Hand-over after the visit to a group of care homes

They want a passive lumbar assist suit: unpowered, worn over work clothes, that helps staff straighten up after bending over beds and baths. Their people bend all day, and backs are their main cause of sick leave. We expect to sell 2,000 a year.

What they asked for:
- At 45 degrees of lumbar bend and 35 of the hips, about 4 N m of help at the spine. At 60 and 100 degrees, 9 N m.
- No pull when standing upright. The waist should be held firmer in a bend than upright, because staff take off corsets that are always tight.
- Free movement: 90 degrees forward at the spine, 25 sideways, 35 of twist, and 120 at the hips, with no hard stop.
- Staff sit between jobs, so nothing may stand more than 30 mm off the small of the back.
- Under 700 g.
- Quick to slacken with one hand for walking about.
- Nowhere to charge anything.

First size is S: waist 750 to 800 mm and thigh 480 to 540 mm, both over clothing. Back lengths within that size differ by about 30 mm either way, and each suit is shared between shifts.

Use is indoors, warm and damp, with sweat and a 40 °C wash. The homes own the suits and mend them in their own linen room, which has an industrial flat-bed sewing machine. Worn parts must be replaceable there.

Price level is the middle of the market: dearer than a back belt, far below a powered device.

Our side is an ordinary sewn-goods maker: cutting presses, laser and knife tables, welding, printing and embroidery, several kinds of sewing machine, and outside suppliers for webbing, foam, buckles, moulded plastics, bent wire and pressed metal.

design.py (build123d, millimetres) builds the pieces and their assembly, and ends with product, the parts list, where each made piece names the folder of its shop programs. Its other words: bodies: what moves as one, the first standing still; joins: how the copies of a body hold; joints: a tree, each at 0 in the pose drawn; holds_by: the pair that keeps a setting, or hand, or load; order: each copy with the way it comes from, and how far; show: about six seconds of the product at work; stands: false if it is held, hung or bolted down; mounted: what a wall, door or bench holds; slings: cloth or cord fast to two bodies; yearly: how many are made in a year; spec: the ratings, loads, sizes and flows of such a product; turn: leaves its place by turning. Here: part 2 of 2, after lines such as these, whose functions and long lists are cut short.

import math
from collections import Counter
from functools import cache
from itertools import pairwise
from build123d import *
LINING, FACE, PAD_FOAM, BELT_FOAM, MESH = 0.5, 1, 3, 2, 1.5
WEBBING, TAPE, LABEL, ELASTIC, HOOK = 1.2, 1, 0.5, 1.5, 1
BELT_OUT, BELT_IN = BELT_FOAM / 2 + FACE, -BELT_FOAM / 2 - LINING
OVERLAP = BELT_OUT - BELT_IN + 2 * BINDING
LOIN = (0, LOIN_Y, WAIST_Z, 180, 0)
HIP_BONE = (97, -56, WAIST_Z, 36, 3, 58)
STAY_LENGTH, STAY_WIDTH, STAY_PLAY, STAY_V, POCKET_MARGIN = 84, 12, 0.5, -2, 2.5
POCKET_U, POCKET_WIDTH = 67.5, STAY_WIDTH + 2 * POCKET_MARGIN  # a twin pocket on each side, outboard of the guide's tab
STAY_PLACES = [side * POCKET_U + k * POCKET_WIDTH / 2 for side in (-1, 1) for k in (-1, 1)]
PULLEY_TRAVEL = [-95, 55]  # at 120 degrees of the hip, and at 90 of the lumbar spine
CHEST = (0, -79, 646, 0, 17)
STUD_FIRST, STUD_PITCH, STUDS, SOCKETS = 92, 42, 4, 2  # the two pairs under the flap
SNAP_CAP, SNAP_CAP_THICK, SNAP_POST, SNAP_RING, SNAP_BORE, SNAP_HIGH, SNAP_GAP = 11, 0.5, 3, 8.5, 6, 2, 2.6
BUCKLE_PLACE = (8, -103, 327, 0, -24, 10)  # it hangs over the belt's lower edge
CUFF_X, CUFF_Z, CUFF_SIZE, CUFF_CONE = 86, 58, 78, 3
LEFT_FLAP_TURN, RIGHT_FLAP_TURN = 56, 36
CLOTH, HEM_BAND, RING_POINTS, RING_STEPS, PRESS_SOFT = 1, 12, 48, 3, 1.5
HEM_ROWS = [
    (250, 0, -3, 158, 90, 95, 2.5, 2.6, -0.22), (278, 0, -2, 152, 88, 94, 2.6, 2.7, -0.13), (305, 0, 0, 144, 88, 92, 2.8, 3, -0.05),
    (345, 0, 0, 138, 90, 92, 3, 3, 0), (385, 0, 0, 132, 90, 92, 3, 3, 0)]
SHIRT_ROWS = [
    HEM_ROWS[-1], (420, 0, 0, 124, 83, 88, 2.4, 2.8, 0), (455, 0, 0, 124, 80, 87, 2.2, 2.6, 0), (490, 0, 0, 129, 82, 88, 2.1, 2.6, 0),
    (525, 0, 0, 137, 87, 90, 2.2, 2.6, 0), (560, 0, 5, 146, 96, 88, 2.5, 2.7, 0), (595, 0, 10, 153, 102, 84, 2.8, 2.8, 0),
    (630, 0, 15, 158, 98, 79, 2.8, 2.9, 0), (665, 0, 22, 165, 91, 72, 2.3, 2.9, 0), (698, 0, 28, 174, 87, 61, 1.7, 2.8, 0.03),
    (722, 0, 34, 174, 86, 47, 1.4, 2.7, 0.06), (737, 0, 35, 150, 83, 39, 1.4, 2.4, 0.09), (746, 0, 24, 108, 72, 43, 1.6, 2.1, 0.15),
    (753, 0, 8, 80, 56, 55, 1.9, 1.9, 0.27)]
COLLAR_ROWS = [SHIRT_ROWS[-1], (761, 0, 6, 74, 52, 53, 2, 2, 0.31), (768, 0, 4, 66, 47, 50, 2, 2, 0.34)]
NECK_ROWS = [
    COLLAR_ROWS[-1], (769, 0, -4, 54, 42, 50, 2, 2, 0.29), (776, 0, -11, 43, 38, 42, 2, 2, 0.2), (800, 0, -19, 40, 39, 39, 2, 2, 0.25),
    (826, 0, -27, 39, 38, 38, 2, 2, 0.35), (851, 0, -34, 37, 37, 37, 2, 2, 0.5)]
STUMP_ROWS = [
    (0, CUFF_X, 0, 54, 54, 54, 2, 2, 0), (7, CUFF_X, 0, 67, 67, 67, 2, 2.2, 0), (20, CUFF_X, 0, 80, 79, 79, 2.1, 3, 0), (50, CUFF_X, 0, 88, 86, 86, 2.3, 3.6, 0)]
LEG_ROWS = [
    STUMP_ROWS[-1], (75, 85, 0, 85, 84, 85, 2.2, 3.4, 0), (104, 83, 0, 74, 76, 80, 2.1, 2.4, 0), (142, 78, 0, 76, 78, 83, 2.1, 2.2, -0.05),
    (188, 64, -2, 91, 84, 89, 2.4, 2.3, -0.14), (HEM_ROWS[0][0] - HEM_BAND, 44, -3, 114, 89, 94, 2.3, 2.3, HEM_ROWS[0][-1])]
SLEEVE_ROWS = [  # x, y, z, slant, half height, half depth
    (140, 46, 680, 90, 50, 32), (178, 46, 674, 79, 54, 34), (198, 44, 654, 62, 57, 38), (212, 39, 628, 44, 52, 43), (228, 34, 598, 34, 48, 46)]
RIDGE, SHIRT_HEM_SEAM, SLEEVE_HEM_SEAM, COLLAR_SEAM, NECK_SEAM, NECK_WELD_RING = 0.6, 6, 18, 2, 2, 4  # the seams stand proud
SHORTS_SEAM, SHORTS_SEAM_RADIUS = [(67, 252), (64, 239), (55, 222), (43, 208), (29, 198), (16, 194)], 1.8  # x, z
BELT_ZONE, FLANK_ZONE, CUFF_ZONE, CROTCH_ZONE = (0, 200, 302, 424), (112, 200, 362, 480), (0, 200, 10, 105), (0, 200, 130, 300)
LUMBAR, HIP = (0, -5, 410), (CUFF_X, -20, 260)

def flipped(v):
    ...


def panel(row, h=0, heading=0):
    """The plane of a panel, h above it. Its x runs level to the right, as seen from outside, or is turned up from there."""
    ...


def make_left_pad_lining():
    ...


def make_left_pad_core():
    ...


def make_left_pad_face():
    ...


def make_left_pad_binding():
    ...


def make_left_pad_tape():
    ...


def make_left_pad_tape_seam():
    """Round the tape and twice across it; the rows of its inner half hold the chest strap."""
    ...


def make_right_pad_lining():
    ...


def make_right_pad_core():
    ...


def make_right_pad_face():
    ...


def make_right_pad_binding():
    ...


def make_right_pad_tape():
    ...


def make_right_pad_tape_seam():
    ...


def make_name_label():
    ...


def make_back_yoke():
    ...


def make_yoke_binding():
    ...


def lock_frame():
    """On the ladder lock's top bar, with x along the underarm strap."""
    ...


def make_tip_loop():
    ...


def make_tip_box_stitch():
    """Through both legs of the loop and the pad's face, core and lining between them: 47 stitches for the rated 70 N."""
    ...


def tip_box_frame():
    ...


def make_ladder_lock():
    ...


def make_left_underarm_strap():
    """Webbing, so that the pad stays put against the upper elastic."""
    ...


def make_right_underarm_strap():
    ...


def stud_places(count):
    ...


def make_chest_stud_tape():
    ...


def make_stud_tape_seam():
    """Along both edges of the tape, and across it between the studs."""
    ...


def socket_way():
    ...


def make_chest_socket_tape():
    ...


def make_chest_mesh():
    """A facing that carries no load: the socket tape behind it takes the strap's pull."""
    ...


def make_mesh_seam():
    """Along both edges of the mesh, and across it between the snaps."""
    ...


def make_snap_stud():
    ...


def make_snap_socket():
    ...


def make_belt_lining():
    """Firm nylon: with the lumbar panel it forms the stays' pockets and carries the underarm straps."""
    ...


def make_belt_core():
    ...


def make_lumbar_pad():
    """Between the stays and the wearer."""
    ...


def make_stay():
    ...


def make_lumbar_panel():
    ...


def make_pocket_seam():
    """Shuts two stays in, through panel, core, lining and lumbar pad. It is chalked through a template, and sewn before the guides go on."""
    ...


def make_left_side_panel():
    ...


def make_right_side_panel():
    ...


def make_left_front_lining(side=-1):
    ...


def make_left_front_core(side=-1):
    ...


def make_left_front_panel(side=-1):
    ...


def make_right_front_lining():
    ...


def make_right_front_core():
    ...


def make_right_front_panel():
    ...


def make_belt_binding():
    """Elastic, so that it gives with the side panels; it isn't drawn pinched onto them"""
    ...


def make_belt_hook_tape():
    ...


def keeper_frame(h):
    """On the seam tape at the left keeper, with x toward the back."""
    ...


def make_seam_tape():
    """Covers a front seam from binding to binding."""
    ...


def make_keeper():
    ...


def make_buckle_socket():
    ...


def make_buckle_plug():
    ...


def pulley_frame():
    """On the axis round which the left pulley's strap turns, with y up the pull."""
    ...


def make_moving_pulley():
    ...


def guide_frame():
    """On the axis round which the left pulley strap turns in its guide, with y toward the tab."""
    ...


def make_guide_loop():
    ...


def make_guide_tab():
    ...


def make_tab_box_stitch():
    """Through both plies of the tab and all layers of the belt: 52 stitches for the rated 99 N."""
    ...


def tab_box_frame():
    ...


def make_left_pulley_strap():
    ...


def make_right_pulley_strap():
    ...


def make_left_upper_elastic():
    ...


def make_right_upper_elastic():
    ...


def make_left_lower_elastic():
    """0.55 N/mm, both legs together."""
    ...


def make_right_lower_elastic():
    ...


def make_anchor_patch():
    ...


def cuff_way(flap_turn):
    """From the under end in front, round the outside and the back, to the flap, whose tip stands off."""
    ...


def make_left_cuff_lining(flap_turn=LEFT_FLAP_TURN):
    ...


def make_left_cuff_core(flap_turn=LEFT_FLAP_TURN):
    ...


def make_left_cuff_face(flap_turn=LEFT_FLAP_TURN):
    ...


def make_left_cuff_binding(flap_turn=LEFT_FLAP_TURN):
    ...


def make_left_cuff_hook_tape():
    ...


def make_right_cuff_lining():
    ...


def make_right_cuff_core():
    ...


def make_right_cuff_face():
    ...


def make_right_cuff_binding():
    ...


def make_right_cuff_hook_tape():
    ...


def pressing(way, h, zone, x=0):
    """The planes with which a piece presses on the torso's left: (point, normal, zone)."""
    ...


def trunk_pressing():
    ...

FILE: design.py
def ring(row, presses):
    """The points of one section: a full ellipse, pushed in where the suit lies on it."""
    z, x, y, half, front, back, full_front, full_back, slope = row
    points = []
    for k in range(RING_POINTS):
        across, behind = math.sin(2 * math.pi * k / RING_POINTS), -math.cos(2 * math.pi * k / RING_POINTS)
        depth, full = (back, full_back) if behind > 0 else (front, full_front)
        reach = (abs(across) ** full + abs(behind) ** full) ** (-1 / full)
        dx, dy, dz = across * half, behind * depth, behind * depth * slope
        free_x, free_z, side = abs(x + dx * reach), z + dz * reach, -1 if dx < 0 and not x else 1
        limits = [(math.hypot(dx, dy), -math.hypot(dx, dy) * reach)]
        for (px, py, pz), (nx, ny, nz), (x0, x1, z0, z1) in presses:
            slack = (max(x0 - free_x, free_x - x1, 0) ** 2 + max(z0 - free_z, free_z - z1, 0) ** 2) / (60 - 50 * nz * nz)
            limits.append((nx * dx * side + ny * dy + nz * dz, nx * (x - px) + ny * (y - py) + nz * (z - pz) - slack))
        for _ in range(12):
            over = [rate * reach + start for rate, start in limits]
            most = max(over)
            weights = [math.exp((o - most) / PRESS_SOFT) for o in over]
            reach -= (most + PRESS_SOFT * math.log(sum(weights))) * sum(weights) / sum(w * rate for w, (rate, _) in zip(weights, limits))
        points.append(Vector(x + dx * reach, y + dy * reach, z + dz * reach))
    return points


def rings(rows, presses):
    """Sections from each row to the next, on a smooth curve."""
    padded = [[2 * a - b for a, b in zip(rows[0], rows[1])], *rows, [2 * a - b for a, b in zip(rows[-1], rows[-2])]]
    blend = lambda t, a, b, c, d: b + t * (c - a + t * (2 * a - 5 * b + 4 * c - d + t * (3 * b - a - 3 * c + d))) / 2
    between = [[blend(t / RING_STEPS, *four) for four in zip(*padded[k:k + 4])] for k in range(len(rows) - 1) for t in range(RING_STEPS)]
    plain = [(tuple(point), tuple(normal), zone) for point, normal, zone in presses]
    return [ring(row, plain) for row in (*between, rows[-1])]


def lofted(sections):
    return Solid.make_loft([Wire([Edge.make_spline(points, periodic=True, parameters=list(range(len(points) + 1)))]) for points in sections], ruled=True)


def hollow(sections, shut=()):
    """A skin through sections; shut names the ends, 0 or -1, that are closed."""
    room = []
    for i, points in enumerate(sections):
        below, above = sections[max(i - 1, 0)], sections[min(i + 1, len(sections) - 1)]
        up = (points[len(points) // 4] - points[0]).cross(points[len(points) // 2] - points[0]).normalized()
        lift = up * CLOTH * ((i == 0 and 0 in shut) - (i == len(sections) - 1 and -1 in shut))
        room.append([])
        for k, point in enumerate(points):
            inward = up.cross(points[(k + 1) % len(points)] - points[k - 1]).normalized()
            rise = above[k] - below[k]
            lean = rise.dot(inward) / rise.dot(up)
            room[-1].append(point + inward * (CLOTH * math.hypot(1, lean) + lean * lift.dot(up)) + lift)
    outer, inner = lofted(sections), lofted(room)
    ends = [solid.faces().filter_by(GeomType.PLANE).sort_by_distance(sum(sections[0], Vector()) / len(sections[0])) for solid in (outer, inner)]
    faces = [face for solid in (outer, inner) for face in solid.faces().filter_by(GeomType.PLANE, reverse=True)]
    for end in (0, -1):
        faces += [ends[0][end], ends[1][end]] if end in shut else [Face(ends[0][end].outer_wire(), [ends[1][end].outer_wire()])]
    with BuildPart() as skin:
        add(Solid(Shell(faces)))
    return skin.part


def ridged(sections, k, run):
    """The sections with a seam that goes all round, run past section k."""
    pairs = list(zip(sections[k], sections[k + 1]))
    step, middle = sum((b - a).length for a, b in pairs) / len(pairs), sum(sections[k], Vector()) / len(pairs)
    seam = [[a + (b - a) * ((run + 2 * RIDGE * side) / step) + (a - middle).normalized() * (RIDGE * (not side)) for a, b in pairs] for side in (-1, 0, 1)]
    return [*sections[:k + 1], *seam, *sections[k + 1:]]


def seamed(skin, spots, radius):
    """A skin with a seam across its front, through spots (x, z)."""
    points = [min((point for point, _ in skin.find_intersection_points(Axis((x, 0, z), (0, 1, 0)))), key=lambda point: point.Y) for x, z in spots]
    path = Edge.make_spline(points)
    with BuildPart() as whole:
        add(skin)
        with BuildSketch(Plane(path @ 0, z_dir=path % 0)):
            Circle(radius)
        sweep(path=path)
    return whole.part


@cache
def shirt_rings():
    return rings(SHIRT_ROWS, trunk_pressing())


def make_shirt():
    return hollow(shirt_rings())


def make_shirt_hem():
    sections = rings(HEM_ROWS, trunk_pressing())
    return hollow(ridged([[point - Vector(0, 0, HEM_BAND) for point in sections[0]], *sections], 1, SHIRT_HEM_SEAM))


def make_collar():
    return hollow(ridged(rings(COLLAR_ROWS, trunk_pressing()), 1, COLLAR_SEAM))


def make_torso_neck():
    sections = rings(NECK_ROWS, trunk_pressing())
    front_weld = [(0, points[0].Z) for points in sections[NECK_WELD_RING + 2:-1]]
    return seamed(hollow(ridged(sections, NECK_WELD_RING, NECK_SEAM), shut=(-1,)), [*front_weld, (0, sections[-1][0].Z - CLOTH)], RIDGE)


@cache
def make_left_sleeve():
    turns = [2 * math.pi * k / 16 for k in range(16)]
    sections = [[Vector(x, y, z) + Vector(high * math.cos(t), deep * math.sin(t)).rotate(Axis.Y, -slant) for t in turns] for x, y, z, slant, high, deep in SLEEVE_ROWS[::-1]]
    with BuildPart() as sleeve:
        add(hollow(ridged(sections, 0, SLEEVE_HEM_SEAM)))
        add(lofted(shirt_rings()), mode=Mode.SUBTRACT)
    return sleeve.part


def make_right_sleeve():
    return mirror(make_left_sleeve(), Plane.YZ)


def leg_pressing():
    other_leg = (Vector(0.5, 0, 0), Vector(-0.5, 0, 0), CROTCH_ZONE)
    return [other_leg, *pressing(cuff_way(LEFT_FLAP_TURN), BELT_IN + 0.1, CUFF_ZONE, CUFF_X)[1:]]


@cache
def make_left_stump():
    return hollow(rings(STUMP_ROWS, leg_pressing()), shut=(0,))


def make_right_stump():
    return mirror(make_left_stump(), Plane.YZ)


def tucked(point, rise):
    """A point of the shorts' top, drawn in under the shirt's hem."""
    z, _, y, half, front, back, full_front, full_back, slope = HEM_ROWS[0]
    depth, full = (back, full_back) if point.Y > y else (front, full_front)
    size = max(1, (abs(point.X / (half - CLOTH - 0.3)) ** full + abs((point.Y - y) / (depth - CLOTH - 0.3)) ** full) ** (1 / full))
    return Vector(point.X, point.Y - y, (point.Y - y) * slope) / size + Vector(0, y, z - HEM_BAND + rise)


@cache
def make_left_shorts_leg():
    *sections, top = rings(LEG_ROWS, leg_pressing())
    return seamed(hollow([*sections, *[[tucked(point, rise) for point in top] for rise in (0, HEM_BAND)]], shut=(-1,)), SHORTS_SEAM, SHORTS_SEAM_RADIUS)


def make_right_shorts_leg():
    return mirror(make_left_shorts_leg(), Plane.YZ)


def across_body(plane):
    """The place on the right for a piece that is symmetric about its own XZ plane."""
    return Plane(flipped(plane.origin), flipped(plane.x_dir), flipped(plane.z_dir))


def both_sides(plane, piece, spin=0):
    """Left and right copies of a symmetric piece; spin is 180 if it is symmetric about its YZ plane."""
    return [plane.location * piece, across_body(plane).location * Rot(0, 0, spin) * piece]


if __name__ == "__main__":
    left_cuff, right_cuff, worn = Pos(CUFF_X, 0, 0), Pos(-CUFF_X, 0, 0), Location()
    stay, stud, socket, patch = make_stay(), make_snap_stud(), make_snap_socket(), make_anchor_patch()
    keeper, seam_tape, pocket_seam = make_keeper(), make_seam_tape(), make_pocket_seam()
    assembly = Compound(children=[
        worn * make_left_pad_lining(),  # Left pad lining-1
        worn * make_left_pad_core(),  # Left pad core-1
        worn * make_left_pad_face(),  # Left pad face-1
        worn * make_left_pad_binding(),  # Left pad binding-1
        worn * make_left_pad_tape(),  # Left pad tape-1
        worn * make_left_pad_tape_seam(),  # Left pad tape seam-1
        worn * make_right_pad_lining(),  # Right pad lining-1
        worn * make_right_pad_core(),  # Right pad core-1
        worn * make_right_pad_face(),  # Right pad face-1
        worn * make_right_pad_binding(),  # Right pad binding-1
        worn * make_right_pad_tape(),  # Right pad tape-1
        worn * make_right_pad_tape_seam(),  # Right pad tape seam-1
        worn * make_name_label(),  # Name label-1
        worn * make_back_yoke(),  # Back yoke-1
        worn * make_yoke_binding(),  # Yoke binding-1
        *both_sides(lock_frame(), make_tip_loop()),  # Tip loop
        *both_sides(tip_box_frame(), make_tip_box_stitch()),  # Tip box stitch
        *both_sides(lock_frame(), make_ladder_lock()),  # Ladder lock
        worn * make_left_underarm_strap(),  # Left underarm strap-1
        worn * make_right_underarm_strap(),  # Right underarm strap-1
        worn * make_chest_stud_tape(),  # Chest stud tape-1
        panel(CHEST, WEBBING / 2).location * make_stud_tape_seam(),  # Stud tape seam-1
        worn * make_chest_socket_tape(),  # Chest socket tape-1
        worn * make_chest_mesh(),  # Chest mesh-1
        socket_way().panels[0].offset(WEBBING / 2 + MESH).location * make_mesh_seam(),  # Mesh seam-1
        *[panel(CHEST).location * Pos(u, v) * stud for u, v in stud_places(STUDS)],  # Snap stud
        *[panel(CHEST, SNAP_GAP + WEBBING).location * Pos(u, v) * Rot(180, 0, 0) * socket for u, v in stud_places(SOCKETS)],  # Snap socket
        worn * make_belt_lining(),  # Belt lining-1
        worn * make_belt_core(),  # Belt core-1
        *[panel(LOIN).location * Pos(u, STAY_V) * stay for u in STAY_PLACES],  # Stay
        panel(LOIN, BELT_IN - PAD_FOAM / 2).location * Pos(0, STAY_V) * make_lumbar_pad(),  # Lumbar pad-1
        worn * make_lumbar_panel(),  # Lumbar panel-1
        *[panel(LOIN, BELT_OUT).location * Pos(u, STAY_V) * pocket_seam for u in (-POCKET_U, POCKET_U)],  # Pocket seam
        worn * make_left_side_panel(),  # Left side panel-1
        worn * make_right_side_panel(),  # Right side panel-1
        worn * make_left_front_lining(),  # Left front lining-1
        worn * make_left_front_core(),  # Left front core-1
        worn * make_left_front_panel(),  # Left front panel-1
        worn * make_right_front_lining(),  # Right front lining-1
        worn * make_right_front_core(),  # Right front core-1
        worn * make_right_front_panel(),  # Right front panel-1
        worn * make_belt_binding(),  # Belt binding-1
        worn * make_belt_hook_tape(),  # Belt hook tape-1
        keeper_frame(0).location * seam_tape,  # Seam tape-1
        across_body(keeper_frame(OVERLAP)).location * Rot(0, 0, 180) * seam_tape,  # Seam tape-2
        keeper_frame(0).location * keeper,  # Keeper-1
        across_body(keeper_frame(OVERLAP)).location * keeper,  # Keeper-2
        *both_sides(guide_frame(), make_guide_loop(), 180),  # Guide loop
        *both_sides(guide_frame(), make_guide_tab(), 180),  # Guide tab
        *both_sides(tab_box_frame(), make_tab_box_stitch()),  # Tab box stitch
        panel(BUCKLE_PLACE).location * make_buckle_socket(),  # Buckle socket-1
        panel(BUCKLE_PLACE).location * make_buckle_plug(),  # Buckle plug-1
        *both_sides(pulley_frame(), make_moving_pulley(), 180),  # Moving pulley
        worn * make_left_pulley_strap(),  # Left pulley strap-1
        worn * make_right_pulley_strap(),  # Right pulley strap-1
        worn * make_left_upper_elastic(),  # Left upper elastic-1
        worn * make_right_upper_elastic(),  # Right upper elastic-1
        worn * make_left_lower_elastic(),  # Left lower elastic-1
        worn * make_right_lower_elastic(),  # Right lower elastic-1
        *[place * patch for place in (left_cuff, right_cuff)],  # Anchor patch
        left_cuff * make_left_cuff_lining(),  # Left cuff lining-1
        left_cuff * make_left_cuff_core(),  # Left cuff core-1
        left_cuff * make_left_cuff_face(),  # Left cuff face-1
        left_cuff * make_left_cuff_binding(),  # Left cuff binding-1
        left_cuff * make_left_cuff_hook_tape(),  # Left cuff hook tape-1
        right_cuff * make_right_cuff_lining(),  # Right cuff lining-1
        right_cuff * make_right_cuff_core(),  # Right cuff core-1
        right_cuff * make_right_cuff_face(),  # Right cuff face-1
        right_cuff * make_right_cuff_binding(),  # Right cuff binding-1
        right_cuff * make_right_cuff_hook_tape(),  # Right cuff hook tape-1
        worn * make_torso_neck(),  # Torso neck-1
        worn * make_collar(),  # Collar-1
        worn * make_shirt(),  # Shirt-1
        worn * make_left_sleeve(),  # Left sleeve-1
        worn * make_right_sleeve(),  # Right sleeve-1
        worn * make_shirt_hem(),  # Shirt hem-1
        worn * make_left_shorts_leg(),  # Left shorts leg-1
        worn * make_right_shorts_leg(),  # Right shorts leg-1
        worn * make_left_stump(),  # Left stump-1
        worn * make_right_stump(),  # Right stump-1
    ])


def made(name, material, finish):
    return name, {"folder": name.lower().replace(" ", "_"), "material": material, "finish": finish}


def sided(*names):
    return [f"{side} {name}" for name in names for side in ("Left", "Right")]


def copies(name, count):
    return [f"{name}-{k + 1}" for k in range(count)]


def singles(*names):
    return [f"{name}-1" for name in names]


def padded(name):
    return [f"{name} {part}-1" for part in ("lining", "core", "face", "binding")]


def front_layers(side):
    return [f"{side} front {part}-1" for part in ("lining", "core", "panel")]


def put(names, way, travel=30):
    return {"put": names, "from": Vector(way).normalized(), "travel": travel}


def laid(*names, how="wound"):
    return {"put": names, "in_place": how}


def sewn(*names):
    return laid(*names, how="threaded")


def pad_steps(side, k, way):
    out = (way, 0.2, 0.6)
    return {"group": f"{side.lower()} pad", "steps": [
        {"put": [f"{side} pad lining-1"]}, put([f"{side} pad core-1"], out, 200), put([f"{side} pad face-1"], out, 200), laid(f"{side} pad binding-1"),
        put([f"{side} pad tape-1"], (way, -1, 0.4)), *[put(["Name label-1"], (way, -1, 1))] * (side == "Right"),
        put([f"Ladder lock-{k}"], (0, 0, -1)), laid(f"Tip loop-{k}", how="threaded"), sewn(f"Tip box stitch-{k}")]}


def cuff_steps(side):
    first, *rest = padded(f"{side} cuff")
    return {"group": f"{side.lower()} cuff", "steps": [{"put": [first]}, *[laid(name) for name in (*rest, f"{side} cuff hook tape-1")]]}


FRONTWARD = panel(CHEST).z_dir
BELT_PANELS = singles("Lumbar panel", *sided("side panel", "front panel"))
BELT_LAYERS = [*singles("Belt lining", "Belt core", *sided("front lining", "front core")), *BELT_PANELS]
BACK_LAYERS = singles("Belt lining", "Belt core", "Lumbar panel")
# Each of these is one row or box of stitches through all the layers named, so no load hangs on one ply alone
# Thread is drawn only on the chest strap, the pads' tapes, the tip loops, the guide tabs and the pockets
# The laps of the bindings' ends are not drawn, and an upper elastic is stitched only on the last 40 of the shoulder's top
STITCHED = [
    *[(f"{name} binding-1", part) for name in sided("pad", "cuff") for part in padded(name)[:3]],
    *[("Belt binding-1", part) for part in BELT_LAYERS],
    ("Lumbar pad-1", "Belt lining-1"), ("Belt hook tape-1", *front_layers("Right")),
    ("Yoke binding-1", "Back yoke-1"), ("Name label-1", "Right pad face-1"),
    ("Mesh seam-1", "Chest mesh-1", "Chest socket tape-1"), ("Stud tape seam-1", "Chest stud tape-1"),
    *[seam for k, side, other, chest_tape in ((1, "Left", "Right", "Chest stud tape-1"), (2, "Right", "Left", "Chest socket tape-1")) for seam in (
        (chest_tape, *padded(f"{side} pad")[:3], f"{side} pad tape-1", f"{side} pad tape seam-1"), (chest_tape, f"{side} pad binding-1"),
        ("Yoke binding-1", *padded(f"{side} pad")[:3]), (f"Tip loop-{k}", *padded(f"{side} pad")[:3], f"Tip loop-{k}", f"Tip box stitch-{k}"),
        (f"{side} underarm strap-1", *BACK_LAYERS), (f"{side} underarm strap-1", "Belt binding-1"),
        ("Belt lining-1", f"{side} side panel-1", "Lumbar panel-1"),
        ("Lumbar pad-1", *BACK_LAYERS, f"Pocket seam-{k}"), ("Lumbar pad-1", *BACK_LAYERS, f"Guide tab-{k}", f"Tab box stitch-{k}"),
        (f"{side} front lining-1", f"{side} side panel-1", f"{side} front panel-1", f"Seam tape-{k}", f"Keeper-{k}"),
        (*padded(f"{other} pad")[:3], f"{side} upper elastic-1"), (f"{side} upper elastic-1", f"{side} pulley strap-1"),
        (*padded(f"{side} cuff")[:3], f"{side} lower elastic-1", f"Anchor patch-{k}"), (f"{side} cuff hook tape-1", *padded(f"{side} cuff")[:3]))]]
SEAMS = sorted({tuple(sorted(pair)) for layers in STITCHED for pair in pairwise(layers)})
BLACK, RED, WHITE = "#1b1b1d fabric", "#c9201c fabric", "#ececec fabric"
TORSO = {"bought": "inflatable display torso in shirt and shorts", "prop": True, "material": "fabric"}  # neck and stumps are PVC film
BUCKLE = {"bought": "side-release buckle, dual adjust, 38 mm", "material": "acetal (POM)", "finish": "#55575a plastic"}
SEWING_THREAD = {"bought": "bonded polyester sewing thread, Tex 70", "material": "fabric"}
SNAP = {"bought": "snap fastener 11 mm", "material": "acetal (POM)", "finish": "#d8403a plastic"}  # each half is a cap and a ring, pressed together through the tape

product = {
    "name": "Passive lumbar assist suit",
    "yearly": 2000,
    "pieces": dict([
        *[made(name, "fabric", BLACK) for name in sided("pad lining", "pad face", "pad tape", "underarm strap", "side panel", "front lining", "front panel", "pulley strap", "lower elastic", "cuff lining", "cuff face", "cuff hook tape")],
        *[made(name, "fabric", BLACK) for name in ("Back yoke", "Tip loop", "Belt lining", "Lumbar panel", "Belt hook tape", "Seam tape", "Keeper", "Guide tab", "Anchor patch")],
        *[made(name, "fabric", RED) for name in (*sided("upper elastic"), "Chest stud tape", "Chest socket tape", "Chest mesh")],
        *[made(name, "foam", "dark grey foam") for name in (*sided("pad core", "front core", "cuff core"), "Belt core", "Lumbar pad")],
        made("Name label", "fabric", WHITE),
        made("Stay", "PP", "white plastic"),
        made("Moving pulley", "acetal (POM)", "black plastic"),
        made("Guide loop", "acetal (POM)", "black plastic"),
        *[(name, {"bought": "binding tape 20 mm, cut to length", "material": "fabric", "finish": BLACK}) for name in (*sided("pad binding", "cuff binding"), "Yoke binding")],
        ("Belt binding", {"bought": "elastic binding tape 20 mm, cut to length", "material": "fabric", "finish": BLACK}),
        *[(name, {**SEWING_THREAD, "finish": BLACK}) for name in (*sided("pad tape seam"), "Tip box stitch", "Tab box stitch", "Pocket seam")],
        *[(name, {**SEWING_THREAD, "finish": RED}) for name in ("Stud tape seam", "Mesh seam")],
        ("Ladder lock", {"bought": "ladder lock 20 mm", "material": "acetal (POM)", "finish": "black plastic"}),
        ("Buckle socket", BUCKLE), ("Buckle plug", BUCKLE), ("Snap stud", SNAP), ("Snap socket", SNAP),
        *[(name, {**TORSO, "finish": "#e4eaee plastic"}) for name in sided("stump")],
        ("Torso neck", {**TORSO, "finish": "#45c4f2 plastic"}),
        *[(name, {**TORSO, "finish": WHITE}) for name in ("Collar", "Shirt", "Shirt hem", *sided("sleeve"))],
        *[(name, {**TORSO, "finish": "#252525 fabric"}) for name in sided("shorts leg")]]),
    # These bodies are cloth that gives; the belt's tightening, and the setting and opening of buckle, locks and snaps, are no joints here
    "bodies": {
        "left thigh": [*padded("Left cuff"), "Left cuff hook tape-1", "Left lower elastic-1", "Anchor patch-1", "Left shorts leg-1", "Left stump-1"],
        "right thigh": [*padded("Right cuff"), "Right cuff hook tape-1", "Right lower elastic-1", "Anchor patch-2", "Right shorts leg-1", "Right stump-1"],
        "pelvis": [
            "Shirt hem-1", *BELT_LAYERS, "Lumbar pad-1", "Belt binding-1", "Belt hook tape-1", *copies("Stay", len(STAY_PLACES)), *copies("Seam tape", 2), *copies("Keeper", 2),
            *copies("Pocket seam", 2), *copies("Guide loop", 2), *copies("Guide tab", 2), *copies("Tab box stitch", 2), *singles(*sided("pulley strap")), "Buckle socket-1", "Buckle plug-1"],
        "trunk": [
            "Shirt-1", "Collar-1", "Torso neck-1", *padded("Left pad"), *padded("Right pad"), *singles(*sided("sleeve", "pad tape", "pad tape seam", "underarm strap", "upper elastic")),
            "Name label-1", "Back yoke-1", "Yoke binding-1", *copies("Tip loop", 2), *copies("Ladder lock", 2), "Chest stud tape-1", "Chest socket tape-1", "Chest mesh-1",
            *copies("Tip box stitch", 2), "Stud tape seam-1", "Mesh seam-1", *copies("Snap stud", STUDS), *copies("Snap socket", SOCKETS)],
        "left pulley": ["Moving pulley-1"],
        "right pulley": ["Moving pulley-2"]},
    # Hips and lumbar joint are the wearer's, and "load" is the wearer who moves and holds them; the display torso itself has no joints
    # Of the lumbar joint, lean is the forward bend, tilt the side bend and turn the twist.
    # Each pulley hangs between its two bands with no rail and no stop
    "joints": [
        {"name": "left hip", "type": "hinge", "on": "left thigh", "moves": "pelvis", "at": HIP, "axis": [1, 0, 0], "range": [0, 120], "holds_by": "load"},
        {"name": "right hip", "type": "hinge", "on": "pelvis", "moves": "right thigh", "at": flipped(Vector(HIP)), "axis": [-1, 0, 0], "range": [0, 120], "holds_by": "load"},
        {"name": "lumbar", "type": "ball", "on": "pelvis", "moves": "trunk", "at": LUMBAR, "axis": [0, 0, 1], "range": {"lean": [-90, 0], "tilt": [-25, 25], "turn": [-35, 35]}, "holds_by": "load"},
        *[{"name": name, "type": "slide", "on": "pelvis", "moves": name, "at": side(pulley_frame().origin), "axis": side(pulley_frame().y_dir), "range": PULLEY_TRAVEL, "holds_by": "load"}
          for name, side in (("left pulley", Vector), ("right pulley", flipped))]],
    # Nothing is knotted: the bands run through their rings, the pulley straps slide there, and the bars of buckle and locks hold theirs by friction
    # A ladder lock's top bar is captive in the eye of its tip loop, which the box stitch shuts
    # The three hook tapes grip the loop pile that they lie on; they open by hand and are not listed
    "joins": [
        *[[a, b, "sew"] for a, b in SEAMS],
        *[[band, ring, "tie"] for k, side, half in ((1, "Left", "socket"), (2, "Right", "plug")) for band, ring in (
            (f"{side} pulley strap-1", f"Moving pulley-{k}"), (f"{side} pulley strap-1", f"Buckle {half}-1"),
            (f"{side} underarm strap-1", f"Ladder lock-{k}"))]],
    # The elastics stretch, to 2.5 times their length, and stop nothing; an upper elastic ends on its pulley strap, not on the pelvis
    # The underarm straps don't stretch: in a side bend the raised pad slides forward over its shoulder, against its elastic
    "slings": [
        ["Shirt-1", "trunk", "pelvis"],
        *[sling for side in ("Left", "Right") for sling in (
            [f"{side} upper elastic-1", "trunk", "pelvis"],
            [f"{side} pulley strap-1", "pelvis", f"{side.lower()} pulley"],
            [f"{side} lower elastic-1", f"{side.lower()} thigh", f"{side.lower()} pulley"],
            [f"{side} underarm strap-1", "trunk", "pelvis"],
            [f"{side} shorts leg-1", f"{side.lower()} thigh", "pelvis"])]],

    "order": [
        pad_steps("Left", 1, 1), pad_steps("Right", 2, -1), cuff_steps("Left"), cuff_steps("Right"),
        {"group": "chest strap", "steps": [
            {"put": ["Chest stud tape-1"]}, sewn("Stud tape seam-1"), put(copies("Snap stud", STUDS), FRONTWARD)]},
        {"group": "chest flap", "steps": [
            {"put": ["Chest socket tape-1"]}, put(copies("Snap socket", SOCKETS), -FRONTWARD), put(["Chest mesh-1"], FRONTWARD), sewn("Mesh seam-1")]},
        {"group": "waist belt", "steps": [
            {"put": ["Belt lining-1"]}, put(["Lumbar pad-1"], (0, -1, 0)), laid("Belt core-1"), laid(*singles(*sided("side panel"))),
            put(copies("Stay", len(STAY_PLACES)), (0, 1, 0)), put(["Lumbar panel-1"], (0, 1, 0), 120), sewn(*copies("Pocket seam", 2)),
            *[laid(name) for side in ("Left", "Right") for name in front_layers(side)],
            put(["Seam tape-1"], panel(HIP_BONE).z_dir), put(["Seam tape-2"], flipped(panel(HIP_BONE).z_dir)), laid("Belt binding-1"), laid("Belt hook tape-1"),
            put(["Keeper-1"], panel(HIP_BONE).z_dir), put(["Keeper-2"], flipped(panel(HIP_BONE).z_dir)),
            # The guides go on last, when the pockets under them are shut; their tabs lie between the stays
            put(copies("Guide loop", 2), (0, 1, 0)), laid(*copies("Guide tab", 2), how="threaded"), sewn(*copies("Tab box stitch", 2))]},
        {"put": ["Back yoke-1"]}, laid("Yoke binding-1"), put(["@left pad"], (1, 0.2, 0.6), 200), put(["@right pad"], (-1, 0.2, 0.6), 200),
        put(["@chest flap"], -FRONTWARD), put(["@chest strap"], -FRONTWARD), sewn(*singles(*sided("pad tape seam"))), put(["@waist belt"], (0, 0, -1), 150),
        laid(*singles(*sided("underarm strap")), how="threaded"), put(["Buckle socket-1", "Buckle plug-1"], (0, -1, 0)),
        put(copies("Moving pulley", 2), (0, 1, 0)), laid("Left upper elastic-1"), *[laid(name, how="threaded") for name in singles(*sided("pulley strap"))],
        laid("Right upper elastic-1"), put(["@left cuff"], (0, 0, -1), 120), put(["@right cuff"], (0, 0, -1), 120),
        laid(*singles(*sided("lower elastic")), how="threaded"), put(copies("Anchor patch", 2), (0, 1, 0)),
        laid(*singles("Torso neck", "Collar", "Shirt", "Shirt hem", *sided("sleeve", "shorts leg", "stump")), how="threaded")],
    "show": [
        {"move": {"lumbar.lean": -45, "left hip": 35, "right hip": 35, "left pulley": -1, "right pulley": -1}, "seconds": 1.6},
        {"move": {"lumbar.lean": -30, "lumbar.turn": 20, "lumbar.tilt": 10, "left pulley": -15, "right pulley": -5}, "seconds": 1},
        {"move": {"lumbar.lean": 0, "lumbar.turn": 0, "lumbar.tilt": 0, "left hip": 0, "right hip": 0, "left pulley": 0, "right pulley": 0}, "seconds": 1.4},
        {"move": {"right hip": 45, "right pulley": -35}, "seconds": 1},
        {"move": {"right hip": 0, "right pulley": 0}, "seconds": 1}],
    # The mass is an estimate, without the torso: harness 140, belt 170, cuffs 100, elastics and rings 134. The loads are those of 70 N in each upper elastic.
    "spec": {"grams": 544, "loads": [
        *[{"on": name, "newtons": 140, "way": [0, 0, -1]} for name in copies("Moving pulley", 2)],
        *[{"on": name, "newtons": 99, "way": [way, 0, -1]} for name, way in zip(copies("Guide loop", 2), (1, -1))]]},
    "stands": False,
    "mounted": ["Left stump-1"],
}
